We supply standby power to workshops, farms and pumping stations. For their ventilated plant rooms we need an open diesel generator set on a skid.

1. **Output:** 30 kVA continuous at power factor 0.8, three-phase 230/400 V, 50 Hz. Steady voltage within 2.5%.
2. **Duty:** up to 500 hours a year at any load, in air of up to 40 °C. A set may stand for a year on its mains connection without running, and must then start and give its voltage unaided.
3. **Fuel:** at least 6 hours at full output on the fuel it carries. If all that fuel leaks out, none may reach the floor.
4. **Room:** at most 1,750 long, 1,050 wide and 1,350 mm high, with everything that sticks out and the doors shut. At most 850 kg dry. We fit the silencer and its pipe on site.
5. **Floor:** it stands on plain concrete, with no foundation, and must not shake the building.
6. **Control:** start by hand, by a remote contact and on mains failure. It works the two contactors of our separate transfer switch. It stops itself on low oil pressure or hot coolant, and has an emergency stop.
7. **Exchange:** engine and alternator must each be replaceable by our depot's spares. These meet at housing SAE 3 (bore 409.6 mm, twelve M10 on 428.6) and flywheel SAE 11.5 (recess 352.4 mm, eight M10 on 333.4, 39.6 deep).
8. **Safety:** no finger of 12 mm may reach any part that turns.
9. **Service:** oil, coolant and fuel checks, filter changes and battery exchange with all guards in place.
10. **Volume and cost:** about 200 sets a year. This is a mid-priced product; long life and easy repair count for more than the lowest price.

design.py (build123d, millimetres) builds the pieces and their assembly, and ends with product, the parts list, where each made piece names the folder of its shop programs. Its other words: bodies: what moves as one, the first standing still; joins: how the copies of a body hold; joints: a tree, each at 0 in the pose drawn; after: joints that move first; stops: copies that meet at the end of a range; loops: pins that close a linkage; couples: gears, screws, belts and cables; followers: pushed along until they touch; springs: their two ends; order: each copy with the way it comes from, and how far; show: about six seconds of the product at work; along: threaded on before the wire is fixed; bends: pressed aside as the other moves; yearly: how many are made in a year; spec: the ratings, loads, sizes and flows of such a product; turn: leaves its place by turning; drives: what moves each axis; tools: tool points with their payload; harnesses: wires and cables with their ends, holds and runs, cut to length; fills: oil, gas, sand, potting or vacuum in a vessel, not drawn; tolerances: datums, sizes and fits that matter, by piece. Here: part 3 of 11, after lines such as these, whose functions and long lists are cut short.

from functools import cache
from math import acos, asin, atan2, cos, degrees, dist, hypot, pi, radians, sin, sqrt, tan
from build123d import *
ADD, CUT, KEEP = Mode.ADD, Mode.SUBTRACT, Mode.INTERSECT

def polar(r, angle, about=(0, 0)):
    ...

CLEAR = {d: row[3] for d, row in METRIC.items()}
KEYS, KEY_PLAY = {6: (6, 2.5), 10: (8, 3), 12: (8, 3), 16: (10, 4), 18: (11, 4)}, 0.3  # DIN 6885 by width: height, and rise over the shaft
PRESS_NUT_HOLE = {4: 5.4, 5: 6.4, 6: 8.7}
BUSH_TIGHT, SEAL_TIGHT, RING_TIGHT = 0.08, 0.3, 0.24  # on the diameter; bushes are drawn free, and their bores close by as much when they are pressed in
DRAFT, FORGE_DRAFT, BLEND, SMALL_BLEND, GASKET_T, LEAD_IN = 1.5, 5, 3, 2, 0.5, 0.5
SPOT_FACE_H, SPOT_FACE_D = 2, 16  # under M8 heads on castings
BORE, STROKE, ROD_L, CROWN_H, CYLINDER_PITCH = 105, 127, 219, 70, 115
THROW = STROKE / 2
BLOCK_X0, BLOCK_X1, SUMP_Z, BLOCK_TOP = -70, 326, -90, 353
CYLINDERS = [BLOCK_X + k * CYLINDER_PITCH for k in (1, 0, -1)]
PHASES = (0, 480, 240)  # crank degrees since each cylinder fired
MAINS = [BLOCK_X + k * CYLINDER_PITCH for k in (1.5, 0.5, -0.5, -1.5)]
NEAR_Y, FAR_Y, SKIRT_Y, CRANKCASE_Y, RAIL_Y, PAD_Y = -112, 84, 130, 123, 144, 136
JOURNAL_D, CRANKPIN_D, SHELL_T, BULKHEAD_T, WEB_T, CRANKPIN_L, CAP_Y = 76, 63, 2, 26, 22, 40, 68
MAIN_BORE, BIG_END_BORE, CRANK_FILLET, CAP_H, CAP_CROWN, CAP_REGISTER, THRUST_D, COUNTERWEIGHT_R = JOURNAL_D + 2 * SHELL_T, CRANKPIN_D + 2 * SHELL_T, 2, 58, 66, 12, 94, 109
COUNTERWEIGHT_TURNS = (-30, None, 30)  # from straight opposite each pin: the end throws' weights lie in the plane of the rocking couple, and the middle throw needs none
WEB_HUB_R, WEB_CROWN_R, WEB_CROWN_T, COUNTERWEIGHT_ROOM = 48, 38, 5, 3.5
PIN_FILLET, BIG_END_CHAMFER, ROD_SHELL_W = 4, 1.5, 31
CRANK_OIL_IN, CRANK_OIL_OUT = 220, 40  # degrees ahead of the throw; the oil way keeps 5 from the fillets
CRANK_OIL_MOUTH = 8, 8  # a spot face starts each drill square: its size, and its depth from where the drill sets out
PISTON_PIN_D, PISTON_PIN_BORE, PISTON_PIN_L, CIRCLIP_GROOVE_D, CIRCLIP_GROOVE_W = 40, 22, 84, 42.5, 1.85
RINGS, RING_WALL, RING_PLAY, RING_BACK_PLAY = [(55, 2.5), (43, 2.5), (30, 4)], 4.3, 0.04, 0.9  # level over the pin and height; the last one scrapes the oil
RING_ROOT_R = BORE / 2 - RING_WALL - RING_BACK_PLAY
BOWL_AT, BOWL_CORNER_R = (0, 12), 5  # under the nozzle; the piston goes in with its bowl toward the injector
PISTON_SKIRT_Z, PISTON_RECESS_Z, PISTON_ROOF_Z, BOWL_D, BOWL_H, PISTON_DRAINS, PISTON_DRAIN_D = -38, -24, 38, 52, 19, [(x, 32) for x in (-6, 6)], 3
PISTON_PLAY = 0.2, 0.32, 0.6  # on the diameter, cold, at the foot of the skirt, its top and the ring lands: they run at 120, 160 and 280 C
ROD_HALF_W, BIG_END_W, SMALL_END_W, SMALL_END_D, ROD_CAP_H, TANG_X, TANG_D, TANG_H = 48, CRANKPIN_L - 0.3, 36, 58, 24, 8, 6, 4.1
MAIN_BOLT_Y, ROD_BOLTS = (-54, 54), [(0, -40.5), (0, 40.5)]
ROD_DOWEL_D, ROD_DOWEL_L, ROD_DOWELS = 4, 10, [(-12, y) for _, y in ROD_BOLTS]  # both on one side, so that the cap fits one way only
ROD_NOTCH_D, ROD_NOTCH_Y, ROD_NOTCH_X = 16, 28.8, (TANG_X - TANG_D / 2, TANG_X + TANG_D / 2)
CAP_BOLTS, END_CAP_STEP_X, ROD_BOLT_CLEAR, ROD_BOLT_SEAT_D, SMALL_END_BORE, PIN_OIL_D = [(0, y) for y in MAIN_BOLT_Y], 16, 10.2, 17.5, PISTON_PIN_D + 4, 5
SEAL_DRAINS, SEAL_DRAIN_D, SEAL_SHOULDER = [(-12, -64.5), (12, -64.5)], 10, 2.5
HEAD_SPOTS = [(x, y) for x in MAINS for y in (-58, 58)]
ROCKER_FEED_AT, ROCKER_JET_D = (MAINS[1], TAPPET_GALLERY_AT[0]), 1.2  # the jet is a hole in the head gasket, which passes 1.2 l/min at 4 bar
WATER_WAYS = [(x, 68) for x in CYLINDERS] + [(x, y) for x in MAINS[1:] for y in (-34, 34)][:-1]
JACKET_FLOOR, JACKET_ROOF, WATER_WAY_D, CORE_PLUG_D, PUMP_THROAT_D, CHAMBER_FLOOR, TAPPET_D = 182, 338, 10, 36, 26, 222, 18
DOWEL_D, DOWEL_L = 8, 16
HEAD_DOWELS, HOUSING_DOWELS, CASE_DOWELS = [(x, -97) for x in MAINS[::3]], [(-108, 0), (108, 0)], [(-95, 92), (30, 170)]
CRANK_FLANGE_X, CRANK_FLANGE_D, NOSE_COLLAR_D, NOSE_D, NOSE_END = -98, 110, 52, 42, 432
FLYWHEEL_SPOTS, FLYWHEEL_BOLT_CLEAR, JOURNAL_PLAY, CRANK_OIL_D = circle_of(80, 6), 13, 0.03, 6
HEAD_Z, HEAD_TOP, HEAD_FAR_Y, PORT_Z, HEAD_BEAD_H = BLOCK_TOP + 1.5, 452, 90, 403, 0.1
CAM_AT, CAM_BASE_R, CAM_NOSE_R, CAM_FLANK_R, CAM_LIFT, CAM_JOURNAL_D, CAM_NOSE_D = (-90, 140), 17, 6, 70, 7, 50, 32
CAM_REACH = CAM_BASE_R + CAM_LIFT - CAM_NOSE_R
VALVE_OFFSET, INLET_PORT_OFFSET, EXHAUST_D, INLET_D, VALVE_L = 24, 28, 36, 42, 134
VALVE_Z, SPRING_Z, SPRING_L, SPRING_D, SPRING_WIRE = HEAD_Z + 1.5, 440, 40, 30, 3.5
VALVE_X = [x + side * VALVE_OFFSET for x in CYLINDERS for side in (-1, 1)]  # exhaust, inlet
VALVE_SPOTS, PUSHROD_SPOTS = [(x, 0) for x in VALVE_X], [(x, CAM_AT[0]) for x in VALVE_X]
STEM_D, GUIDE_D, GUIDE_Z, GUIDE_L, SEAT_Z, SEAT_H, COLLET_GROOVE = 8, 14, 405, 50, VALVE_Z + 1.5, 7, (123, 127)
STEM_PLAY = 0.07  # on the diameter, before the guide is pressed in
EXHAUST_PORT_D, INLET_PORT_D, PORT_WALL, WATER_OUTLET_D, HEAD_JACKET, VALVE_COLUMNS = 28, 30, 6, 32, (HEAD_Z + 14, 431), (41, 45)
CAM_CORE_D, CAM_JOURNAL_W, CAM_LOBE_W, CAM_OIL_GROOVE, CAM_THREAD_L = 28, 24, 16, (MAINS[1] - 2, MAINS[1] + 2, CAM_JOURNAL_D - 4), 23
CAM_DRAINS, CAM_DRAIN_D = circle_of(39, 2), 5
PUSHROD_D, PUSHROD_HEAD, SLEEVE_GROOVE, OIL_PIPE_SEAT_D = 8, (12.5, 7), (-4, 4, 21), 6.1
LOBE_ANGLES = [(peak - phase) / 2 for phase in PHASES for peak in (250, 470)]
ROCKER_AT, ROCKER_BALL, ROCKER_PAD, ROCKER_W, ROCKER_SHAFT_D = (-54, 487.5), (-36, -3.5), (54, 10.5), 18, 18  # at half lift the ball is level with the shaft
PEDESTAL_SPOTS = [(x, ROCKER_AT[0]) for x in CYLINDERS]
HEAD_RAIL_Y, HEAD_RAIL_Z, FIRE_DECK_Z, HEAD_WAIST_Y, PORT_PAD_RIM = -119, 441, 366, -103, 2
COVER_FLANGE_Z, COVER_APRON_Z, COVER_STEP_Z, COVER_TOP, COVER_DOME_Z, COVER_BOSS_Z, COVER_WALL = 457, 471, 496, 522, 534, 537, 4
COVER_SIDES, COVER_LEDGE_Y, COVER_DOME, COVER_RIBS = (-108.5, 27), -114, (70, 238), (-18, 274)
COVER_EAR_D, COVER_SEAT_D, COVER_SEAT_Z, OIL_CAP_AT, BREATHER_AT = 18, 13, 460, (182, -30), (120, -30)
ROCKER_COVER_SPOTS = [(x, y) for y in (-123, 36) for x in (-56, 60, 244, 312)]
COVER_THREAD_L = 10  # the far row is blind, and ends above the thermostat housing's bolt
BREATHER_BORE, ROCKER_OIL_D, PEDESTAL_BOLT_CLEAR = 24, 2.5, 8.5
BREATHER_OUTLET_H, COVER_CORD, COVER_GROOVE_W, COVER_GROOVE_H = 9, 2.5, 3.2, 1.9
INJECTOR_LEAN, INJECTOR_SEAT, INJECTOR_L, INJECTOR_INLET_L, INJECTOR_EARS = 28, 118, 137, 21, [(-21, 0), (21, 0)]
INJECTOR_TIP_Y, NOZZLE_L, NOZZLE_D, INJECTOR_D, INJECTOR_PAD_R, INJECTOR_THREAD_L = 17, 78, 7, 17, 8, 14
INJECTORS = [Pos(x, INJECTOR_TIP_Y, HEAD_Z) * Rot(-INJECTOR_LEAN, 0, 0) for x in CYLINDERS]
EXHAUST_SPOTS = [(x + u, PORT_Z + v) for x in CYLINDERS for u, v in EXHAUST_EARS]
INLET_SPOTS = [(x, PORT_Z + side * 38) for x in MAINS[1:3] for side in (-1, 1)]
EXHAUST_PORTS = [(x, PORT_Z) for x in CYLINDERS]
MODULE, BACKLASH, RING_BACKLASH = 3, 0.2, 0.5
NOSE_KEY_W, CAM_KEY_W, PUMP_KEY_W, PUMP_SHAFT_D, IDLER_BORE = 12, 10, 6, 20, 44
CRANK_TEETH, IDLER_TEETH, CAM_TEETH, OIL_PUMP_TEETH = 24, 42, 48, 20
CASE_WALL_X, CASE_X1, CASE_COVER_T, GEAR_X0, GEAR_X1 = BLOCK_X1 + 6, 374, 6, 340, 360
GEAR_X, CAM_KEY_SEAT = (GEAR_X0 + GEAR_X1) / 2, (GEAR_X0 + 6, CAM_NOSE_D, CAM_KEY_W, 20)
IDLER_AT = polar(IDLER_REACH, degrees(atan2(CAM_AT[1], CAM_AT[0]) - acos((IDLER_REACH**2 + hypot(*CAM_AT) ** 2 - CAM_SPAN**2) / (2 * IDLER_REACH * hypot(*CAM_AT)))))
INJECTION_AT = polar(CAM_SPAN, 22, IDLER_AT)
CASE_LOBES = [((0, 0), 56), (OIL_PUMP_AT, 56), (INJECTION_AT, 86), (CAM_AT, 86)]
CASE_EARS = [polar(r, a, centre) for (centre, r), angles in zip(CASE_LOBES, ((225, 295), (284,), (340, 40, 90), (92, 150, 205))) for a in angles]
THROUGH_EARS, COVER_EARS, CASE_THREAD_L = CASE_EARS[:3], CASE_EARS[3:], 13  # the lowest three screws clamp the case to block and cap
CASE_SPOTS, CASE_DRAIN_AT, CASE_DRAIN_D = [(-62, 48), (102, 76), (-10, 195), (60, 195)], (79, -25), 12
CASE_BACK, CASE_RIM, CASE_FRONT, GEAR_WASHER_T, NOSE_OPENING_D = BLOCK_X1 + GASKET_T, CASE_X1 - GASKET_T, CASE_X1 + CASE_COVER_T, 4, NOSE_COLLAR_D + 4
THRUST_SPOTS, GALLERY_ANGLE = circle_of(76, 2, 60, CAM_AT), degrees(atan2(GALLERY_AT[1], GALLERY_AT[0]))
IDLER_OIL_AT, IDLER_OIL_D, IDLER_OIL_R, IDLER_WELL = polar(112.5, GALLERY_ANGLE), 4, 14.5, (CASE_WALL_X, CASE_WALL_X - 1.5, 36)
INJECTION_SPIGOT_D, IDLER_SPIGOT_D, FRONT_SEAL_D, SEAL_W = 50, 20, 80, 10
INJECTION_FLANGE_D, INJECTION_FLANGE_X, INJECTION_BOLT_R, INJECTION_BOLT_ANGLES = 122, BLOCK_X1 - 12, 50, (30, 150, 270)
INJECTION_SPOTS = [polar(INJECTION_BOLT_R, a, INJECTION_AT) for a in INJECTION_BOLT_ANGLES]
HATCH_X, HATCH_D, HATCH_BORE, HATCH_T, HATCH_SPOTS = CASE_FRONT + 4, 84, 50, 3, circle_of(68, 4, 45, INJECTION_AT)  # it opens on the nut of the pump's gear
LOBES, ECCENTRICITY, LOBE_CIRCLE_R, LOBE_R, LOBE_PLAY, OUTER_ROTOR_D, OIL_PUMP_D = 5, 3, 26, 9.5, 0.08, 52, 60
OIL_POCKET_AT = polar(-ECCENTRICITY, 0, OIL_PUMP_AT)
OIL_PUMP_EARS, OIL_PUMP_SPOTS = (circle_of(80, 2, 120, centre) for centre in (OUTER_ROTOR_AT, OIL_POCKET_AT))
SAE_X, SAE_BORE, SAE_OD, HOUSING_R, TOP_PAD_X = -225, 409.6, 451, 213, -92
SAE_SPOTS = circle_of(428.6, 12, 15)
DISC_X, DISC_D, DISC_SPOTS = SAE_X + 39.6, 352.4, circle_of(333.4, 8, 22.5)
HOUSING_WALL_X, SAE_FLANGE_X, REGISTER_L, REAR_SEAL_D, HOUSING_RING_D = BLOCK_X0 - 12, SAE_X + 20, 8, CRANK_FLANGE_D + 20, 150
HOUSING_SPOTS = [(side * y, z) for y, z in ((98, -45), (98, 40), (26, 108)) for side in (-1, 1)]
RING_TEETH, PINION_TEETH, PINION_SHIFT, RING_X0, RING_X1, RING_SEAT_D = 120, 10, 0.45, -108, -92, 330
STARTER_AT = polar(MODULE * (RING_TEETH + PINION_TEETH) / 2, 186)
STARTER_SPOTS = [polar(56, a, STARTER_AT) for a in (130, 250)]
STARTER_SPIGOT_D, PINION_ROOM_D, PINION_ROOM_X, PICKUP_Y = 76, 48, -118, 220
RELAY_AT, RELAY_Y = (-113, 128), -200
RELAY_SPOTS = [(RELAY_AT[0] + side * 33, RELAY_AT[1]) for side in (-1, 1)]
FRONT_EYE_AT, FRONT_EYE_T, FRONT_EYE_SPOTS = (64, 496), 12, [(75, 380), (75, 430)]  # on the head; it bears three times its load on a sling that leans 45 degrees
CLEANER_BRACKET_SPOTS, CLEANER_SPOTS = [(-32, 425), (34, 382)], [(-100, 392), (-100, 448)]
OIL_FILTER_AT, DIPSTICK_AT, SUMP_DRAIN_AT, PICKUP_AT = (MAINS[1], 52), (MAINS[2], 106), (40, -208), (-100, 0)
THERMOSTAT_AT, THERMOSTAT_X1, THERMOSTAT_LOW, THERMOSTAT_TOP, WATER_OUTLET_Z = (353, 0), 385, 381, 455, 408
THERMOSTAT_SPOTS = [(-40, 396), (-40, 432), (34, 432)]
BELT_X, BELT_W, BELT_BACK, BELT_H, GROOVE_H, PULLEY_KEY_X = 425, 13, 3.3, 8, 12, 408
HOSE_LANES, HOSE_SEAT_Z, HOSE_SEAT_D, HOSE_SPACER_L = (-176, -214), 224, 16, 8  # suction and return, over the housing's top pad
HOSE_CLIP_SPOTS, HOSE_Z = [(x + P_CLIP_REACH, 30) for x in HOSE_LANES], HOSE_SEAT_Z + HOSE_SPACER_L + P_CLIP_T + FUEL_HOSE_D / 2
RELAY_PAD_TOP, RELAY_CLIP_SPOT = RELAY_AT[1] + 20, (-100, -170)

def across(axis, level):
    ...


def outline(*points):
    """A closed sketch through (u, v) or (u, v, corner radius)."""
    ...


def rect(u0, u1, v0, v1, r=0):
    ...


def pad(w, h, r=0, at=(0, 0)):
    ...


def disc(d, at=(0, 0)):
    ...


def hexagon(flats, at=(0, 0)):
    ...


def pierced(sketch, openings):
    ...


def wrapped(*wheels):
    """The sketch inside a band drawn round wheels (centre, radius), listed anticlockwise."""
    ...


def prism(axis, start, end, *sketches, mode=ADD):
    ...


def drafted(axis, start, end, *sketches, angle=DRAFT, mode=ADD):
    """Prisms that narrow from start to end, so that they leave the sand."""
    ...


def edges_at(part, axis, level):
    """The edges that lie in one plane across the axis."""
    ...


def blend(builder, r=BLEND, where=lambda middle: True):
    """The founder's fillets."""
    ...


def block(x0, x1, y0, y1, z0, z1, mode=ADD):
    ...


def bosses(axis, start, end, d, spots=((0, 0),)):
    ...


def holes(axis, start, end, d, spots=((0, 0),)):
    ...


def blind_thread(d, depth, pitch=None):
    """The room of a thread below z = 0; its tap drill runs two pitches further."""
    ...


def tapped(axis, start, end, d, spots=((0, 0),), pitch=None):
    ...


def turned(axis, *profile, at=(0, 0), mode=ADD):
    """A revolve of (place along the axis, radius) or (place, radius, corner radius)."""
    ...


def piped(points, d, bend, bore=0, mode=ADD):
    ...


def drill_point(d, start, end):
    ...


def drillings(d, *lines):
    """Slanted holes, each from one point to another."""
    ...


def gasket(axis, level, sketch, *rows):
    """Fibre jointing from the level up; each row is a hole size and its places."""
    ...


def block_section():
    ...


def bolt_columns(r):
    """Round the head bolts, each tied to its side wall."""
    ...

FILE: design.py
def port_runs():
    """Bore and corners of each port, from its valve to the side of the head."""
    throat = SEAT_Z + SEAT_H
    return [(d, [(x + side * VALVE_OFFSET, 0, throat), (x + side * VALVE_OFFSET, 0, PORT_Z), (x + offset, knee, PORT_Z), (x + offset, face, PORT_Z)])
            for x in CYLINDERS for d, side, offset, knee, face in ((EXHAUST_PORT_D, -1, 0, -58, NEAR_Y), (INLET_PORT_D, 1, INLET_PORT_OFFSET, 40, HEAD_FAR_Y))]


@cache
def head_ports():
    with BuildPart() as gas:
        for (d, run), valve_d in zip(port_runs(), (EXHAUST_D, INLET_D) * 3):
            x, _, throat = run[0]
            piped(run, d, 22)
            turned("Z", (throat, 0), (throat, valve_d / 2 - 3), (throat + 14, d / 2 - 1), (throat + 14, 0), at=(x, 0))
    return gas.part


@cache
def head_jacket():
    """The water that flows round ports, injectors and bolts, and over the bridge between each pair of valves."""
    with BuildPart() as water:
        prism("Z", *HEAD_JACKET, rect(BLOCK_X0 + 20, BLOCK_X1 - 20, -78, 78, 10))
        prism("Z", *HEAD_JACKET, *bolt_columns(14), *[disc(d, spot) for d, spot in zip(VALVE_COLUMNS * 3, VALVE_SPOTS)], mode=CUT)
        fillet(water.faces().filter_by(Axis.Z).edges(), SMALL_BLEND)
        for d, run in port_runs():
            piped(run[1:], d + 2 * PORT_WALL, 24, mode=CUT)
        drillings(INJECTOR_D + 8, *[(tuple(place.position), tuple((place * Pos(0, 0, INJECTOR_SEAT)).position)) for place in INJECTORS])
        holes("X", BLOCK_X1 - 26, BLOCK_X1, 20, THERMOSTAT_SPOTS)
        holes("X", BLOCK_X0, BLOCK_X0 + 32, 22, CLEANER_BRACKET_SPOTS)
        bosses("X", BLOCK_X1 - 22, BLOCK_X1, WATER_OUTLET_D, [(0, WATER_OUTLET_Z)])
    return water.part


def injector_pads():
    return [pad(58, 26, INJECTOR_PAD_R, (x, (INJECTORS[0] * Pos(0, 0, INJECTOR_SEAT)).position.Y - 2)) for x in CYLINDERS]


def port_pads(rim=PORT_PAD_RIM):
    return [Pos(*port) * exhaust_flange(rim) for port in EXHAUST_PORTS]


def head_waist():
    """The hollows between the exhaust pads, from the fire deck up to the rail."""
    with BuildSketch() as hollows:
        add(rect(BLOCK_X0 - 20, BLOCK_X1 + 20, FIRE_DECK_Z, HEAD_RAIL_Z))
        add(port_pads(), mode=CUT)
        fillet([corner for corner in hollows.vertices() if min(abs(corner.Y - z) for z in (FIRE_DECK_Z, HEAD_RAIL_Z)) < 0.01], 5)
    with BuildPart() as waist:
        prism("Y", HEAD_WAIST_Y, NEAR_Y - 30, *hollows.faces())
        fillet(edges_at(waist, "Y", HEAD_WAIST_Y), 4)
    return waist.part


def head_rail():
    """It overhangs the near side, with a lug for each of the rocker cover's four near screws."""
    return cover_ears(rect(BLOCK_X0, BLOCK_X1, HEAD_RAIL_Y, 0), ROCKER_COVER_SPOTS[:4])


def manifold_face():
    """The corners of what is milled on the near side: all under the rail, and a notch for each upper ear of the manifold."""
    notches = [(x + u, z) for x, _ in EXHAUST_SPOTS[::2] for u, z in ((27, HEAD_RAIL_Z), (12, HEAD_TOP - 3), (12, HEAD_TOP + 20), (-13, HEAD_TOP + 20), (-13, HEAD_RAIL_Z))]
    return [(BLOCK_X0 - 30, HEAD_RAIL_Z), (BLOCK_X0 - 30, HEAD_Z - 30), (BLOCK_X1 + 30, HEAD_Z - 30), (BLOCK_X1 + 30, HEAD_RAIL_Z), *notches]


def make_cylinder_head():
    base = (Align.CENTER, Align.CENTER, Align.MIN)
    with BuildPart() as head:
        prism("Z", HEAD_TOP, HEAD_TOP + 18, *injector_pads())
        extrude([place * Pos(0, 0, INJECTOR_SEAT) * pad(80, 60) for place in INJECTORS], 30, dir=Plane(INJECTORS[0]).z_dir, mode=CUT)
        block(BLOCK_X0, BLOCK_X1, NEAR_Y, HEAD_FAR_Y, HEAD_Z, HEAD_TOP)
        prism("Z", HEAD_RAIL_Z, HEAD_TOP, head_rail())
        prism("Y", NEAR_Y, NEAR_Y - 30, outline(*manifold_face()), mode=CUT)
        add([head_waist(), head_jacket(), head_ports()], mode=CUT)
        holes("Z", HEAD_Z, HEAD_JACKET[0] + 2, WATER_WAY_D, WATER_WAYS)
        holes("X", BLOCK_X0, BLOCK_X0 + 22, CORE_PLUG_D, [(0, PORT_Z)])
        # seats, guides and spring pockets
        holes("Z", HEAD_Z, SEAT_Z + SEAT_H, EXHAUST_D + 1, VALVE_SPOTS[::2])
        holes("Z", HEAD_Z, SEAT_Z + SEAT_H, INLET_D + 1, VALVE_SPOTS[1::2])
        holes("Z", SPRING_Z, HEAD_TOP, SPRING_D + 2, VALVE_SPOTS)
        for d, spots in ((GUIDE_D, VALVE_SPOTS), (PUSHROD_D + 4, PUSHROD_SPOTS), (CLEAR[14], HEAD_SPOTS), (OIL_PIPE_SEAT_D, [ROCKER_FEED_AT])):
            holes("Z", HEAD_Z, HEAD_TOP, d, spots)
        with Locations(*INJECTORS):
            Cylinder(NOZZLE_D / 2, 2 * NOZZLE_L, mode=CUT)
            with Locations((0, 0, NOZZLE_L)):
                Cylinder(INJECTOR_D / 2, 50, align=base, mode=CUT)
        add([place * Pos(*ear, INJECTOR_SEAT) * blind_thread(6, INJECTOR_THREAD_L) for place in INJECTORS for ear in INJECTOR_EARS], mode=CUT)
        # dowels and screws
        holes("Z", HEAD_Z, HEAD_Z + DOWEL_L / 2, DOWEL_D + 0.1, HEAD_DOWELS)
        tapped("Z", HEAD_TOP, HEAD_TOP - 14, 8, PEDESTAL_SPOTS)
        holes("Z", HEAD_RAIL_Z, HEAD_TOP, 6, ROCKER_COVER_SPOTS[:4])
        tapped("Z", HEAD_TOP, HEAD_TOP - COVER_THREAD_L, 6, ROCKER_COVER_SPOTS[4:])
        tapped("Y", NEAR_Y, NEAR_Y + 17, 8, EXHAUST_SPOTS)
        tapped("Y", HEAD_FAR_Y, HEAD_FAR_Y - 15, 8, INLET_SPOTS)
        tapped("X", BLOCK_X1, BLOCK_X1 - 17, 8, THERMOSTAT_SPOTS)
        tapped("X", BLOCK_X1, BLOCK_X1 - 21, 10, FRONT_EYE_SPOTS)
        tapped("X", BLOCK_X0, BLOCK_X0 + 23, 10, CLEANER_BRACKET_SPOTS)
    return head.part


@cache
def make_valve_guide():
    """Pressed in; the stem seal sits on its thin end."""
    r = GUIDE_D / 2 + 0.02
    with BuildPart() as guide:
        turned("Z", (0, STEM_D / 2), (0, r - 1), (3, r), (GUIDE_L - 8, r), (GUIDE_L - 8, 6), (GUIDE_L, 6), (GUIDE_L, STEM_D / 2))
        chamfer(edges_at(guide.part, "Z", 0).sort_by(SortBy.RADIUS)[0], LEAD_IN)
    return guide.part


@cache
def make_stem_seal():
    lip = (STEM_D - STEM_PLAY) / 2
    with BuildPart() as seal:
        turned("Z", (-7, 5.55), (-7, 8), (1, 8, 1), (3.5, 5), (3.5, lip), (0, lip), (0, 5.55))
    return seal.part


@cache
def make_seat_insert(d):
    """Its seat is a degree steeper than the valve's face, so they meet at the rim."""
    r, throat = d / 2 + 0.54, d / 2 - 2.9
    with BuildPart() as insert:
        turned("Z", (0, d / 2), (0, r), (SEAT_H - 0.5, r), (SEAT_H, r - 0.5), (SEAT_H, throat), (3, throat))
    return insert.part


def cover_profile(wall):
    """Seen from the side: a low apron over the rear head bolt, the hood with its sloping ends, and the dome that carries breather and filler."""
    (rear, front), step = COVER_DOME, COVER_STEP_Z - 3
    profile = outline((-62, HEAD_TOP - 10), (320, HEAD_TOP - 10), (318.5, step, 12), (304, COVER_TOP, 8), (front, COVER_TOP, 6), (front - 14, COVER_DOME_Z, 10), (rear + 14, COVER_DOME_Z, 10), (rear, COVER_TOP, 6),
                      (-36, COVER_TOP, 8), (-44, step, 20), (-45, COVER_APRON_Z, BLEND), (-61, COVER_APRON_Z, 8))
    return Face(profile.outer_wire().offset_2d(-wall)) if wall else profile


def cover_hood(wall):
    """The rocker cover's outside, or the room inside its wall."""
    near, far = COVER_SIDES
    section = outline((near - 0.4, HEAD_TOP - 10), (far + 0.4, HEAD_TOP - 10), (far - 2, COVER_TOP - 9, 10), (far - 23, COVER_BOSS_Z + 5), (near + 23, COVER_BOSS_Z + 5), (near + 2, COVER_TOP - 9, 10))
    with BuildPart() as hood:
        prism("Y", NEAR_Y, FAR_Y, cover_profile(wall))
        prism("X", BLOCK_X0, BLOCK_X1, Face(section.outer_wire().offset_2d(-wall)) if wall else section, mode=KEEP)
        drafted("Z", HEAD_TOP, COVER_BOSS_Z, rect(wall - 61, 319 - wall, near + 0.5 + wall, far - 0.5 - wall, 16 - wall), mode=KEEP)
    return hood.part


def cover_ears(sketch, spots):
    """The sketch with an ear for each screw of the rocker cover."""
    with BuildSketch() as eared:
        add([sketch, *[wrapped(((x, y), COVER_EAR_D / 2), ((x, ROCKER_AT[0]), COVER_EAR_D / 2)) for x, y in spots]])
        fillet([corner for corner in eared.vertices() if sketch.distance_to(corner) < 0.01 and any(abs(corner.X - x) < COVER_EAR_D / 2 + 0.01 for x, _ in spots)], BLEND)
    return eared.face()


def cover_flange():
    return cover_ears(rect(-68, 324, HEAD_RAIL_Y + 1, COVER_SIDES[1] + 4, 14), ROCKER_COVER_SPOTS)


def cover_seal_line(out=0):
    return rect(-61.5 - out, 319.5 + out, COVER_SIDES[0] - out, COVER_SIDES[1] + out, 16 + out)


def cover_ledges():
    """The step along the near side; it stops short of the exhaust's flange."""
    with BuildPart() as ledges:
        drafted("Z", HEAD_TOP, COVER_STEP_Z, *[rect(x0, x1, COVER_LEDGE_Y, NEAR_Y + 22, 10) for x0, x1 in ((-42, COVER_DOME[0] + 6), (204, 312))])
        chamfer(edges_at(ledges, "Z", COVER_STEP_Z), 7)
    return ledges.part


@cache
def rocker_cover_skin():
    rib = outline((COVER_LEDGE_Y + 2, HEAD_TOP), (NEAR_Y + 20, HEAD_TOP), (NEAR_Y + 20, COVER_TOP - 2), (COVER_SIDES[0], COVER_TOP - 2, 4), (COVER_LEDGE_Y + 3, COVER_STEP_Z - 8))
    with BuildPart() as ribs:
        drafted("Z", HEAD_TOP, COVER_TOP, *[pad(8, 60, 0, (x, NEAR_Y)) for x in COVER_RIBS])
        prism("X", BLOCK_X0, BLOCK_X1, rib, mode=KEEP)
    with BuildPart() as skin:
        add([cover_hood(0), cover_ledges()])
        drafted("Z", HEAD_TOP, COVER_FLANGE_Z, cover_flange())
        drafted("Z", COVER_DOME_Z, COVER_BOSS_Z, disc(42, OIL_CAP_AT), disc(38, BREATHER_AT), angle=5)
        blend(skin, SMALL_BLEND, lambda middle: not COVER_FLANGE_Z + 0.1 < middle.Z < COVER_TOP)
        drafted("Z", COVER_FLANGE_Z, COVER_SEAT_Z + SPOT_FACE_H, *[disc(COVER_EAR_D - 1, spot) for spot in ROCKER_COVER_SPOTS], angle=5)
        add(ribs.part)
    return skin.part


def make_rocker_cover():
    with BuildPart() as cover:
        add(rocker_cover_skin())
        add(cover_hood(COVER_WALL), mode=CUT)
        holes("Z", HEAD_TOP, COVER_SEAT_Z, CLEAR[6], ROCKER_COVER_SPOTS)
        holes("Z", COVER_SEAT_Z, COVER_TOP, COVER_SEAT_D, ROCKER_COVER_SPOTS)
        holes("Z", COVER_TOP, COVER_BOSS_Z, 30, [OIL_CAP_AT])  # M30 x 2
        holes("Z", COVER_TOP, COVER_BOSS_Z, BREATHER_BORE, [BREATHER_AT])  # M24 x 2
        prism("Z", HEAD_TOP, HEAD_TOP + COVER_GROOVE_H, pierced(cover_seal_line(COVER_GROOVE_W / 2), [cover_seal_line(-COVER_GROOVE_W / 2)]), mode=CUT)
    return cover.part


def make_rocker_cover_gasket():
    """A round cord in the cover's groove, squeezed by a quarter when the flange meets the head."""
    line = (across("Z", HEAD_TOP + COVER_GROOVE_H / 2) * cover_seal_line()).outer_wire()
    with BuildPart() as cord:
        sweep(Plane(line @ 0, z_dir=line % 0) * disc(COVER_CORD), line)
    return cord.part


def make_breather_valve():
    """Blow-by enters on the side away from the rockers; the oil that its gauze catches drips back through the floor."""
    r = BREATHER_BORE / 2
    with BuildPart() as valve:
        turned("Z", (-20, 0), (-20, r - 1.5), (-10, r - 1.5), (-10, r), (0, r), (0, 25), (13, 25), (13, 27), (18, 27, 3), (18, 0))
        bosses("Y", 0, 46, 12, [(0, BREATHER_OUTLET_H)])
        holes("Z", -18.5, 15, BREATHER_BORE - 6)  # the way through gauze and diaphragm
        block(-7, 7, 0, r, -18, -12.5, CUT)
        holes("Z", -20, -18, 3)
        holes("Y", 0, 46, 9, [(0, BREATHER_OUTLET_H)])
    return valve.part


def case_outline(inset=0):
    return wrapped(*[(centre, r - inset) for centre, r in CASE_LOBES])


@cache
def case_flange():
    """The outline with the ears for the cover's screws."""
    with BuildSketch() as flange:
        add([case_outline(), *[disc(18, ear) for ear in CASE_EARS]])
        fillet([corner for corner in flange.vertices() if any(abs(dist(tuple(corner)[:2], ear) - 9) < 0.01 for ear in CASE_EARS) and case_outline().distance_to(corner) < 0.01], BLEND)
    return flange.face()


@cache
def timing_case_room():
    with BuildPart() as room:
        drafted("X", CASE_RIM, CASE_WALL_X, case_outline(7))
        drafted("X", CASE_WALL_X, GEAR_X0 - 2, *[disc(20, spot) for spot in INJECTION_SPOTS], angle=5, mode=CUT)
        fillet(edges_at(room, "X", CASE_WALL_X), BLEND)
    return room.part


@cache
def timing_case_skin():
    with BuildPart() as skin:
        drafted("X", CASE_RIM, CASE_BACK, case_flange())
    return skin.part


def eared_flange(centre, ears, play=0):
    """Of the oil pump and of the camshaft's thrust plate."""
    return wrapped(*[wheel for ear in ears for wheel in ((ear, 7.5 + play), (centre, OIL_PUMP_D / 2 + 0.5 + play))])


def case_windows():
    return [eared_flange(CAM_AT, THRUST_SPOTS, 1), eared_flange(OIL_POCKET_AT, OIL_PUMP_SPOTS, 1)]

def make_timing_case():
    with BuildPart() as case:
        add(timing_case_skin())
        add(timing_case_room(), mode=CUT)
        for d, spot in ((NOSE_OPENING_D, (0, 0)), (INJECTION_SPIGOT_D, INJECTION_AT), (IDLER_SPIGOT_D, IDLER_AT), (IDLER_OIL_D, IDLER_OIL_AT)):
            holes("X", CASE_BACK, CASE_WALL_X, d, [spot])
        prism("X", CASE_BACK, CASE_WALL_X + BLEND, disc(CASE_DRAIN_D, CASE_DRAIN_AT), *case_windows(), mode=CUT)
        holes("X", *IDLER_WELL, [IDLER_AT])
        holes("X", CASE_BACK, CASE_WALL_X, CLEAR[8], CASE_SPOTS)
        holes("X", CASE_BACK, CASE_WALL_X, DOWEL_D + 0.1, CASE_DOWELS)
        holes("X", CASE_BACK, GEAR_X0, 8, INJECTION_SPOTS)
        holes("X", CASE_BACK, CASE_RIM, CLEAR[6], THROUGH_EARS)
        tapped("X", CASE_RIM, CASE_RIM - 14, 6, COVER_EARS)
    return case.part


def make_timing_case_gasket():
    rows = (CLEAR[8], CASE_SPOTS + CASE_DOWELS), (CLEAR[6], THROUGH_EARS), (MAIN_BORE, [(0, 0)]), (IDLER_OIL_D + 1, [IDLER_OIL_AT]), (IDLER_SPIGOT_D, [IDLER_AT]), (CASE_DRAIN_D, [CASE_DRAIN_AT])
    return gasket("X", BLOCK_X1, pierced((case_flange() & block_section()).face(), case_windows()), *rows)


def make_injection_pump_gasket():
    return gasket("X", BLOCK_X1, disc(INJECTION_FLANGE_D, INJECTION_AT), (INJECTION_SPIGOT_D + 1, [INJECTION_AT]), (CLEAR[8], INJECTION_SPOTS))


def make_timing_cover_gasket():
    return gasket("X", CASE_RIM, pierced(case_flange(), [case_outline(7)]), (CLEAR[6], CASE_EARS))


@cache
def timing_cover_casting():
    with BuildPart() as cover:
        drafted("X", CASE_X1, CASE_FRONT, case_flange())
        drafted("X", CASE_FRONT, CASE_X1 + SEAL_W + 2, disc(FRONT_SEAL_D + 14), angle=8)
        drafted("X", CASE_FRONT, HATCH_X, disc(HATCH_D + 2, INJECTION_AT), angle=8)
        blend(cover)
    return cover.part


def make_timing_cover():
    r, mouth = FRONT_SEAL_D / 2, CASE_X1 + SEAL_W + 2
    with BuildPart() as cover:
        add(timing_cover_casting())
        turned("X", (CASE_X1, 0), (CASE_X1, r - 5), (mouth - SEAL_W, r - 5), (mouth - SEAL_W, r), (mouth - 1, r), (mouth, r + 1), (mouth, 0), mode=CUT)
        holes("X", CASE_X1, CASE_FRONT, CLEAR[6], CASE_EARS)
        holes("X", CASE_X1, HATCH_X, HATCH_BORE, [INJECTION_AT])
        holes("X", CASE_X1, HATCH_X, 6, HATCH_SPOTS)
    return cover.part


def make_hatch_gasket():
    return gasket("X", HATCH_X, disc(HATCH_D, INJECTION_AT), (HATCH_BORE, [INJECTION_AT]), (CLEAR[6], HATCH_SPOTS))


def make_hatch():
    with BuildPart() as plate:
        prism("X", HATCH_X + GASKET_T, HATCH_X + GASKET_T + HATCH_T, pierced(disc(HATCH_D, INJECTION_AT), [disc(CLEAR[6], spot) for spot in HATCH_SPOTS]))
    return plate.part


@cache
def housing_skin():
    lean = (BLOCK_X0 - SAE_FLANGE_X) * tan(radians(DRAFT))
    with BuildPart() as starter_boss:
        drafted("X", PINION_ROOM_X - 10, BLOCK_X0, wrapped((STARTER_SPOTS[0], 16), (STARTER_AT, 50), (STARTER_SPOTS[1], 16), ((-160, -20), 40)))
        fillet(starter_boss.edges().group_by(Axis.X)[0], 12)
    with BuildPart() as skin:
        turned("X", (BLOCK_X0, 0), (BLOCK_X0, HOUSING_R - lean, 14), (SAE_FLANGE_X, HOUSING_R, 4), (SAE_FLANGE_X, SAE_OD / 2 - 0.5, 2), (SAE_X, SAE_OD / 2), (SAE_X, 0))
        drafted("X", SAE_X, TOP_PAD_X, rect(-72, 72, 170, SAE_OD / 2 + 2, 8))  # top pad
        add(starter_boss.part)
        drafted("X", SAE_FLANGE_X - 2, SAE_FLANGE_X + 10, *[disc(19, spot) for spot in SAE_SPOTS], angle=5)
        prism("Y", RELAY_Y, -130, pad(84, 40, 8, RELAY_AT))
        turned("Y", (-190, 0), (-190, 33), (-221, 32, 4), (-221, 0), at=(-166, 20))
        drafted("Y", 190, PICKUP_Y, disc(32, PICKUP_AT))
        blend(skin, SMALL_BLEND)
    return skin.part


@cache
def housing_room():
    r = SAE_BORE / 2 - 2
    with BuildPart() as room:
        turned("X", (HOUSING_WALL_X, 0), (HOUSING_WALL_X, r - 3, 6), (SAE_X, r), (SAE_X, 0))
    return room.part


def housing_recesses():
    """The register of SAE housing 3, the seat of the rear seal with its shoulder, and the groove of the O-ring."""
    seal, shoulder = REAR_SEAL_D / 2, HOUSING_WALL_X + SEAL_W
    return ([(SAE_X, 0), (SAE_X, SAE_BORE / 2 + 1), (SAE_X + 1, SAE_BORE / 2), (SAE_X + REGISTER_L, SAE_BORE / 2), (SAE_X + REGISTER_L, 0)],
            [(HOUSING_WALL_X, 0), (HOUSING_WALL_X, seal + 0.5), (HOUSING_WALL_X + 1.5, seal), (shoulder, seal), (shoulder, seal - SEAL_SHOULDER), (BLOCK_X0, seal - SEAL_SHOULDER), (BLOCK_X0, 0)],
            [(BLOCK_X0 - depth, HOUSING_RING_D / 2 + r) for depth, r in ((0, -0.5), (2.3, -0.5), (2.3, 3.5), (0, 3.5))])


def make_flywheel_housing():
    with BuildPart() as housing:
        add(housing_skin())
        add(housing_room(), mode=CUT)
        for recess in housing_recesses():
            turned("X", *recess, mode=CUT)
        holes("X", BLOCK_X0 - 5, BLOCK_X0, STARTER_SPIGOT_D, [STARTER_AT])
        holes("X", PINION_ROOM_X, BLOCK_X0, PINION_ROOM_D, [STARTER_AT])
        holes("X", HOUSING_WALL_X + SEAL_W, BLOCK_X0, SEAL_DRAIN_D + 2, SEAL_DRAINS)
        holes("X", HOUSING_WALL_X, BLOCK_X0, CLEAR[12], HOUSING_SPOTS)
        holes("X", HOUSING_WALL_X, BLOCK_X0, DOWEL_D + 0.1, HOUSING_DOWELS)
        tapped("X", SAE_X, SAE_X + 19, 10, SAE_SPOTS)
        tapped("X", BLOCK_X0, BLOCK_X0 - 22, 10, STARTER_SPOTS)
        tapped("Y", RELAY_Y, RELAY_Y + 12, 6, RELAY_SPOTS)
        holes("Y", 190, PICKUP_Y, 16, [PICKUP_AT])
        tapped("Z", RELAY_PAD_TOP, RELAY_PAD_TOP - 11, 6, [RELAY_CLIP_SPOT])
        holes("Z", HOSE_SEAT_Z, SAE_OD, HOSE_SEAT_D, HOSE_CLIP_SPOTS)
        tapped("Z", HOSE_SEAT_Z, HOSE_SEAT_Z - 11, 6, HOSE_CLIP_SPOTS)
    return housing.part


# Engine: running parts


def teeth(count, phase=0, shift=0, backlash=BACKLASH):
    """An involute gear of 20 degrees with a tooth at the angle phase."""
    pressure, pitch_r, edges = radians(20), MODULE * count / 2, []
    base, tip, root = pitch_r * cos(pressure), pitch_r + MODULE * (1 + shift), pitch_r - MODULE * (1.25 - shift)
    thickness, start = (pi / 2 + 2 * shift * tan(pressure) - backlash / 2 / MODULE) / count + tan(pressure) - pressure, max(base, root)
    flank = [(r, degrees(thickness - tan(acos(base / r)) + acos(base / r))) for r in (start + (tip - start) * f for f in (0, 0.1, 0.3, 0.6, 1))]
    for a in (phase + k * 360 / count for k in range(count)):
        for side in (-1, 1):
            edges.append(Edge.make_spline([Vector(polar(r, a + side * half)) for r, half in flank]))
            if root < base:
                edges.append(Edge.make_line(polar(root, a + side * flank[0][1]), polar(base, a + side * flank[0][1])))
        edges.append(Edge.make_line(polar(tip, a - flank[-1][1]), polar(tip, a + flank[-1][1])))
        edges.append(Edge.make_line(polar(root, a + flank[0][1]), polar(root, a + 360 / count - flank[0][1])))
    return Face(Wire(edges))


def meshed(centre, count, mate_centre, mate_count, mate_phase):
    """The phase of a gear that meshes with its mate."""
    line = degrees(atan2(centre[1] - mate_centre[1], centre[0] - mate_centre[0]))
    return line + 180 + (180 + (line - mate_phase) * mate_count) / count


def idler_phase():
    return meshed(IDLER_AT, IDLER_TEETH, (0, 0), CRANK_TEETH, 0)


def keyed_bore(start, end, d, key_w):
    prism("X", start, end, disc(d), rect(-key_w / 2, key_w / 2, 0, d / 2 + KEYS[key_w][1] + KEY_PLAY), mode=CUT)


def key_floor(d, key_w):
    height, rise = KEYS[key_w]
    return d / 2 + rise - height


def key_seat(x, d, key_w, length):
    prism("Z", key_floor(d, key_w), d / 2 + 1, pad(length, key_w, key_w / 2, (x, 0)), mode=CUT)


@cache
def make_parallel_key(w, length):
    with BuildPart() as key:
        prism("Z", key_floor(0, w), KEYS[w][1], pad(length, w, w / 2))
    return key.part


@cache
def make_press_nut(d):
    body_d, height = {4: (7.9, 2), 5: (8.7, 2), 6: (11, 4)}[d]
    with BuildPart() as nut:
        bosses("Z", 0, height, body_d)
        bosses("Z", -0.9, 0, PRESS_NUT_HOLE[d])
        holes("Z", -0.9, height, d)
    return nut.part


@cache
def make_hose_tail():
    with BuildPart() as tail:
        turned("Z", (-9, 0), (-9, 6), (22, 6), (25, 5), (25, 0))
        prism("Z", 0, 5, hexagon(15))
        holes("Z", -9, 25, 8)
    return tail.part


@cache
def web_section(turn):
    """The crankpin lies along +v; the counterweight, if there is one, is half a disc."""
    arm = wrapped(((0, 0), WEB_HUB_R), ((0, THROW), WEB_CROWN_R))
    if turn is None:
        return arm
    with BuildSketch() as web:
        add(disc(2 * COUNTERWEIGHT_R))
        add(Rot(0, 0, turn) * rect(-STROKE, STROKE, -STROKE, 0), mode=KEEP)
        add(arm)
        flank = Axis((0, 0, 0), (*polar(1, turn), 0))
        fillet(web.edges().filter_by(flank).vertices(), 8)
    return web.face()


def crank_web(k, side, stock=0):
    """The web to one side of the k-th crankpin. Its outer face slopes away over the pin, where metal only adds unbalance."""
    inner, outer, over = CRANKPIN_L / 2, CRANKPIN_L / 2 + WEB_T, THROW + WEB_CROWN_R + 1
    foot = WEB_HUB_R + 1 - stock * (over - WEB_HUB_R - 1) / (WEB_T - WEB_CROWN_T)
    slope = (outer + stock, foot), (outer + stock, over), (inner + WEB_CROWN_T, over)
    with BuildPart() as web:
        prism("X", side * (inner - stock), side * (outer + stock), web_section(COUNTERWEIGHT_TURNS[k]))
        prism("Y", -STROKE, STROKE, outline(*[(side * x, z) for x, z in slope]), mode=CUT)
    return Pos(CYLINDERS[k], 0, 0) * Rot(-PHASES[k], 0, 0) * web.part


def journal(x0, x1, d, corner=CRANK_FILLET):
    """The profile of a journal, with a fillet to the cheek at each end."""
    r = d / 2 - JOURNAL_PLAY
    rim = r + corner + 1
    return (x0 - 1, 0), (x0 - 1, rim), (x0, rim), (x0, r, corner), (x1, r, corner), (x1, rim), (x1 + 1, rim), (x1 + 1, 0)


def crank_key_seats():
    """Middle and length."""
    return (GEAR_X, 18), (PULLEY_KEY_X, 40)


def main_journals():
    """The three behind the front one, from cheek to cheek."""
    cheek = CRANKPIN_L / 2 + WEB_T
    return [(start, x - cheek) for start, x in zip((CYLINDERS[1] + cheek, CYLINDERS[2] + cheek, BLOCK_X0 - 1), CYLINDERS)]


def crank_ends():
    """The profiles of the flange and of the nose."""
    flange_r, nose_r = CRANK_FLANGE_D / 2, NOSE_D / 2 - 0.01
    return ([(CRANK_FLANGE_X, flange_r - 1), (CRANK_FLANGE_X + 2, flange_r), (BLOCK_X0 - 1, flange_r)],
            [(BLOCK_X1 - 2, JOURNAL_D / 2 - JOURNAL_PLAY), (BLOCK_X1 - 2, NOSE_COLLAR_D / 2), (GEAR_X0, NOSE_COLLAR_D / 2), (GEAR_X0, nose_r), (NOSE_END - 1, nose_r), (NOSE_END, nose_r - 1)])


def make_crankshaft():
    cheek, (flange, nose) = CRANKPIN_L / 2 + WEB_T, crank_ends()
    with BuildPart() as crank:
        turned("X", (CRANK_FLANGE_X, 0), *flange, (BLOCK_X0 - 1, 0))
        for span in main_journals():
            turned("X", *journal(*span, JOURNAL_D))
        turned("X", *journal(CYLINDERS[0] + cheek, BLOCK_X1, JOURNAL_D)[:4], *nose, (NOSE_END, 0))
        add([crank_web(k, side) for k in range(3) for side in (-1, 1)])
        for x, phase in zip(CYLINDERS, PHASES):
            turned("X", *journal(x - CRANKPIN_L / 2, x + CRANKPIN_L / 2, CRANKPIN_D, PIN_FILLET), at=polar(THROW, 90 - phase))
        drillings(CRANK_OIL_D, *crank_oil_ways())
        drillings(CRANK_OIL_MOUTH[0], *[(a, Vector(a) + (Vector(b) - Vector(a)).normalized() * CRANK_OIL_MOUTH[1]) for way in crank_oil_ways() for a, b in (way, way[::-1])])
        for x, length in crank_key_seats():
            key_seat(x, NOSE_D, NOSE_KEY_W, length)
        tapped("X", CRANK_FLANGE_X, CRANK_FLANGE_X + 20, 12, FLYWHEEL_SPOTS)
        tapped("X", NOSE_END, NOSE_END - 36, 16)
    return crank.part


def crank_oil_ways():
    """From each main journal to the next crankpin: midway between the fillets, and out on the pin's leading side, where the shell bears least."""
    ways = []
    for main, x, phase in zip(MAINS, CYLINDERS, PHASES):
        inlet = Vector(main, *polar(JOURNAL_D / 2, 90 - phase - CRANK_OIL_IN))
        outlet = Vector(x, *polar(CRANKPIN_D / 2, 90 - phase - CRANK_OIL_OUT, polar(THROW, 90 - phase)))
        past = (outlet - inlet).normalized() * 4.5
        ways.append((tuple(inlet - past), tuple(outlet + past)))
    return ways


def die_forged(width, *sketches):
    """About the plane on which the dies part, with draft to both sides."""
    for side in (-1, 1):
        drafted("X", 0, side * width / 2, *sketches, angle=FORGE_DRAFT)


@cache
def rod_forging(stock=0):
    joint = -stock - 2.4
    with BuildPart() as rod:
        die_forged(22, outline((-22, 38), (22, 38), (15, ROD_L - 20), (-15, ROD_L - 20)))
        for side in (-1, 1):
            drafted("X", side * 11, side * 4, wrapped(((0, 68), 13), ((0, ROD_L - 44), 9)), angle=10, mode=CUT)
            fillet(edges_at(rod, "X", side * 4), BLEND)
        die_forged(BIG_END_W + 2 * stock, outline((-ROD_HALF_W, joint), (ROD_HALF_W, joint), (ROD_HALF_W, 28, 6), (21, 49, 12), (-21, 49, 12), (-ROD_HALF_W, 28, 6)))
        die_forged(SMALL_END_W, disc(SMALL_END_D, (0, ROD_L)))
    return rod.part


def big_end_bore():
    """Its chamfers clear the crankpin's fillets."""
    r, side, c = BIG_END_BORE / 2, BIG_END_W / 2, BIG_END_CHAMFER
    turned("X", (-side - 1, 0), (-side - 1, r + c + 1), (c - side, r), (side - c, r), (side + 1, r + c + 1), (side + 1, 0), mode=CUT)


@cache
def make_connecting_rod():
    with BuildPart() as rod:
        add(rod_forging())
        prism("X", -BIG_END_W, BIG_END_W, rect(-BORE, BORE, -BORE, 0), disc(SMALL_END_BORE, (0, ROD_L)), mode=CUT)
        big_end_bore()
        holes("Z", 0, ROD_DOWEL_L / 2 + 1, ROD_DOWEL_D, ROD_DOWELS)
        holes("Z", ROD_L, ROD_L + SMALL_END_D, PIN_OIL_D)  # catches oil for the pin
        tapped("Z", 0, 19, 10, ROD_BOLTS)
        holes("X", *ROD_NOTCH_X, ROD_NOTCH_D, [(ROD_NOTCH_Y, 0)])
    return rod.part


@cache
def make_small_end_bush():
    with BuildPart() as bush:
        prism("X", 0.5 - SMALL_END_W / 2, SMALL_END_W / 2 - 0.5, pierced(disc(SMALL_END_BORE + BUSH_TIGHT), [disc(PISTON_PIN_D + BUSH_TIGHT + 0.02)]))
        holes("Z", 0, SMALL_END_D, PIN_OIL_D)
    return bush.part


@cache
def rod_cap_forging(stock=0):
    half = [(ROD_HALF_W, stock + 2.4), (ROD_HALF_W, -ROD_CAP_H - 4, 4), (18, -45, 20)]
    with BuildPart() as cap:
        die_forged(BIG_END_W + 2 * stock, outline(*half, *[(-y, *rest) for y, *rest in half[::-1]]))
    return cap.part


@cache
def make_rod_cap():
    with BuildPart() as cap:
        add(rod_cap_forging())
        prism("X", -BIG_END_W, BIG_END_W, rect(-BORE, BORE, 0, BORE), mode=CUT)
        big_end_bore()
        holes("Z", -ROD_DOWEL_L / 2 - 1, 0, ROD_DOWEL_D + 0.01, ROD_DOWELS)
        holes("Z", -ROD_CAP_H, 0, ROD_BOLT_CLEAR, ROD_BOLTS)
        holes("Z", -2 * ROD_CAP_H, -ROD_CAP_H, ROD_BOLT_SEAT_D, ROD_BOLTS)
        holes("X", *ROD_NOTCH_X, ROD_NOTCH_D, [(-ROD_NOTCH_Y, 0)])
    return cap.part


def piston_pocket():
    return pad(SMALL_END_W + 2, 84, 12)


def piston_skirt():
    """Levels and radii up to the ring lands. It tapers toward the crown, so that it is parallel when hot."""
    skirt, waist, land = ((BORE - play) / 2 for play in PISTON_PLAY)
    return (PISTON_SKIRT_Z, skirt - 0.5), (PISTON_SKIRT_Z + 2, skirt), (24, waist), (26, land)


@cache
def piston_blank():
    with BuildPart() as blank:
        turned("Z", (PISTON_RECESS_Z, 0), (PISTON_RECESS_Z, 47), (PISTON_SKIRT_Z, 47), *piston_skirt(), (CROWN_H, piston_skirt()[-1][1]), (CROWN_H, 0))
    return blank.part


def bowl_section():
    floor = CROWN_H - BOWL_H
    return (CROWN_H, 0), (CROWN_H, BOWL_D / 2), (floor, BOWL_D / 2, BOWL_CORNER_R), (floor, 0)


@cache
def make_piston():
    with BuildPart() as piston:
        add(piston_blank())
        turned("Z", *bowl_section(), at=BOWL_AT, mode=CUT)
        for z, height in RINGS:
            prism("Z", z - RING_PLAY, z + height + RING_PLAY, pierced(disc(BORE), [disc(2 * RING_ROOT_R)]), mode=CUT)
        prism("Z", PISTON_SKIRT_Z, PISTON_ROOF_Z, piston_pocket(), mode=CUT)
        holes("X", -BORE, BORE, PISTON_PIN_D)
        for side in (-1, 1):
            holes("X", side * (PISTON_PIN_L / 2 + 0.1), side * (PISTON_PIN_L / 2 + 0.1 + CIRCLIP_GROOVE_W), CIRCLIP_GROOVE_D)
        holes("Y", -BORE, BORE, PISTON_DRAIN_D, PISTON_DRAINS)
    return piston.part


@cache
def make_piston_ring(height, scraper=False):
    with BuildPart() as ring:
        prism("Z", 0, height, pierced(disc(BORE - 0.02), [disc(BORE - 2 * RING_WALL)]))
        if scraper:
            prism("Z", 0.8, height - 0.8, pierced(disc(BORE), [disc(BORE - 3)]), *[Rot(0, 0, a) * pad(2 * BORE, 14) for a in (30, 90, 150)], mode=CUT)
        block(0, BORE, -0.25, 0.25, 0, height, CUT)
    return ring.part


def flywheel_section():
    """From the crank's flange out over the rim and back; SAE flywheel 11.5."""
    web, seat_r, pilot_r = CRANK_FLANGE_X - 18, (RING_SEAT_D + RING_TIGHT) / 2, CRANK_FLANGE_D / 2 + 0.02
    return [(CRANK_FLANGE_X, 20), (CRANK_FLANGE_X, pilot_r), (RING_X1, pilot_r), (RING_X1, seat_r - 0.5), (RING_X1 - 1.5, seat_r), (RING_X0, seat_r), (RING_X0, 172), (web, 172), (web, 186),
            (DISC_X - 8, 186), (DISC_X - 8, DISC_D / 2 + 1), (DISC_X - 7, DISC_D / 2), (DISC_X, DISC_D / 2), (DISC_X, 145), (web - 8, 140), (web, 132), (web, 20)]


def make_flywheel():
    with BuildPart() as wheel:
        turned("X", *flywheel_section())
        holes("X", DISC_X, CRANK_FLANGE_X, FLYWHEEL_BOLT_CLEAR, FLYWHEEL_SPOTS)
        tapped("X", DISC_X, DISC_X + 21, 10, DISC_SPOTS)
    return wheel.part


def make_ring_gear():
    with BuildPart() as gear:
        prism("X", RING_X0, RING_X1, pierced(teeth(RING_TEETH, 0, -PINION_SHIFT, RING_BACKLASH), [disc(RING_SEAT_D)]))
    return gear.part


def make_crank_gear():
    with BuildPart() as gear:
        prism("X", GEAR_X0, GEAR_X1, teeth(CRANK_TEETH))
        keyed_bore(GEAR_X0, GEAR_X1, NOSE_D, NOSE_KEY_W)
    return gear.part


def make_idler_gear():
    with BuildPart() as gear:
        prism("X", GEAR_X0, GEAR_X1, pierced(teeth(IDLER_TEETH, idler_phase()), [disc(IDLER_BORE)]))
    return gear.part


def make_idler_hub():
    with BuildPart() as hub:
        turned("X", (BLOCK_X1 + 1, 6.5), (BLOCK_X1 + 1, 9.98), (CASE_WALL_X, 9.98), (CASE_WALL_X, 28), (GEAR_X0 - 0.1, 28), (GEAR_X0 - 0.1, 19.97), (GEAR_X1 + 0.1, 19.97), (GEAR_X1 + 0.1, 6.5))
        holes("X", CASE_WALL_X, GEAR_X + 2, IDLER_OIL_D, [(0, IDLER_OIL_R)])
        add(drill_point(IDLER_OIL_D, (CASE_WALL_X, 0, IDLER_OIL_R), (GEAR_X + 2, 0, IDLER_OIL_R)), mode=CUT)
        holes("Z", IDLER_OIL_R, IDLER_BORE, ROCKER_OIL_D, [(GEAR_X, 0)])
    return hub.part


def make_half_speed_gear(centre, bore, key_w):
    with BuildPart() as gear:
        prism("X", GEAR_X0, GEAR_X1, teeth(CAM_TEETH, meshed(centre, CAM_TEETH, IDLER_AT, IDLER_TEETH, idler_phase())))
        bosses("X", CASE_WALL_X + 0.1, GEAR_X0, 52)
        keyed_bore(CASE_WALL_X, GEAR_X1, bore, key_w)
    return gear.part


def cam_lobe():
    """Base circle, two flank arcs and the nose, which points along +v."""
    a, b = CAM_FLANK_R - CAM_BASE_R, CAM_FLANK_R - CAM_NOSE_R
    opens = 180 - degrees(acos((a * a + CAM_REACH**2 - b * b) / (2 * a * CAM_REACH)))
    crests = degrees(asin(a * sin(radians(opens)) / b))
    left, right = ([polar(CAM_FLANK_R, 90 + side * angle, polar(-a, 90 + side * opens)) for angle in (opens, (opens + crests) / 2, crests)] for side in (1, -1))
    arcs = (left, right, (left[0], (0, -CAM_BASE_R), right[0]), (left[2], (0, CAM_BASE_R + CAM_LIFT), right[2]))
    return Face(Wire([Edge.make_three_point_arc(*arc) for arc in arcs]))


def cam_journals():
    return [(x - CAM_JOURNAL_W / 2, x + CAM_JOURNAL_W / 2 if k else BLOCK_X1 - 0.15) for k, x in enumerate(MAINS)]


def make_camshaft():
    with BuildPart() as shaft:
        bosses("X", MAINS[3], MAINS[0], CAM_CORE_D)
        for ends in cam_journals():
            bosses("X", *ends, CAM_JOURNAL_D - 2 * JOURNAL_PLAY)
        prism("X", *CAM_OIL_GROOVE[:2], pierced(disc(CAM_JOURNAL_D), [disc(CAM_OIL_GROOVE[2])]), mode=CUT)  # passes oil on to tappets and rockers
        holes("X", *cam_journals()[-1], CAM_DRAIN_D, CAM_DRAINS)  # they drain the room before the plug
        bosses("X", MAINS[0], CASE_WALL_X + 0.1, CAM_NOSE_D + 1.5)
        bosses("X", MAINS[0], GEAR_X1 - 1, CAM_NOSE_D - 0.02)
        for x, angle in zip(VALVE_X, LOBE_ANGLES):
            prism("X", x - CAM_LOBE_W / 2, x + CAM_LOBE_W / 2, Rot(0, 0, angle) * cam_lobe())
        key_seat(*CAM_KEY_SEAT)
        tapped("X", GEAR_X1 - 1, GEAR_X1 - 1 - CAM_THREAD_L, 12)
    return shaft.part


def make_thrust_plate(stock=0):
    """It stands between the camshaft's front journal and the hub of its gear."""
    back, front = BLOCK_X1 - stock, CASE_WALL_X + stock
    with BuildPart() as plate:
        prism("X", back, front, eared_flange(CAM_AT, THRUST_SPOTS))
        holes("X", back, front, CAM_NOSE_D + 3, [CAM_AT])
        holes("X", back, front, CLEAR[6], THRUST_SPOTS)
    return plate.part
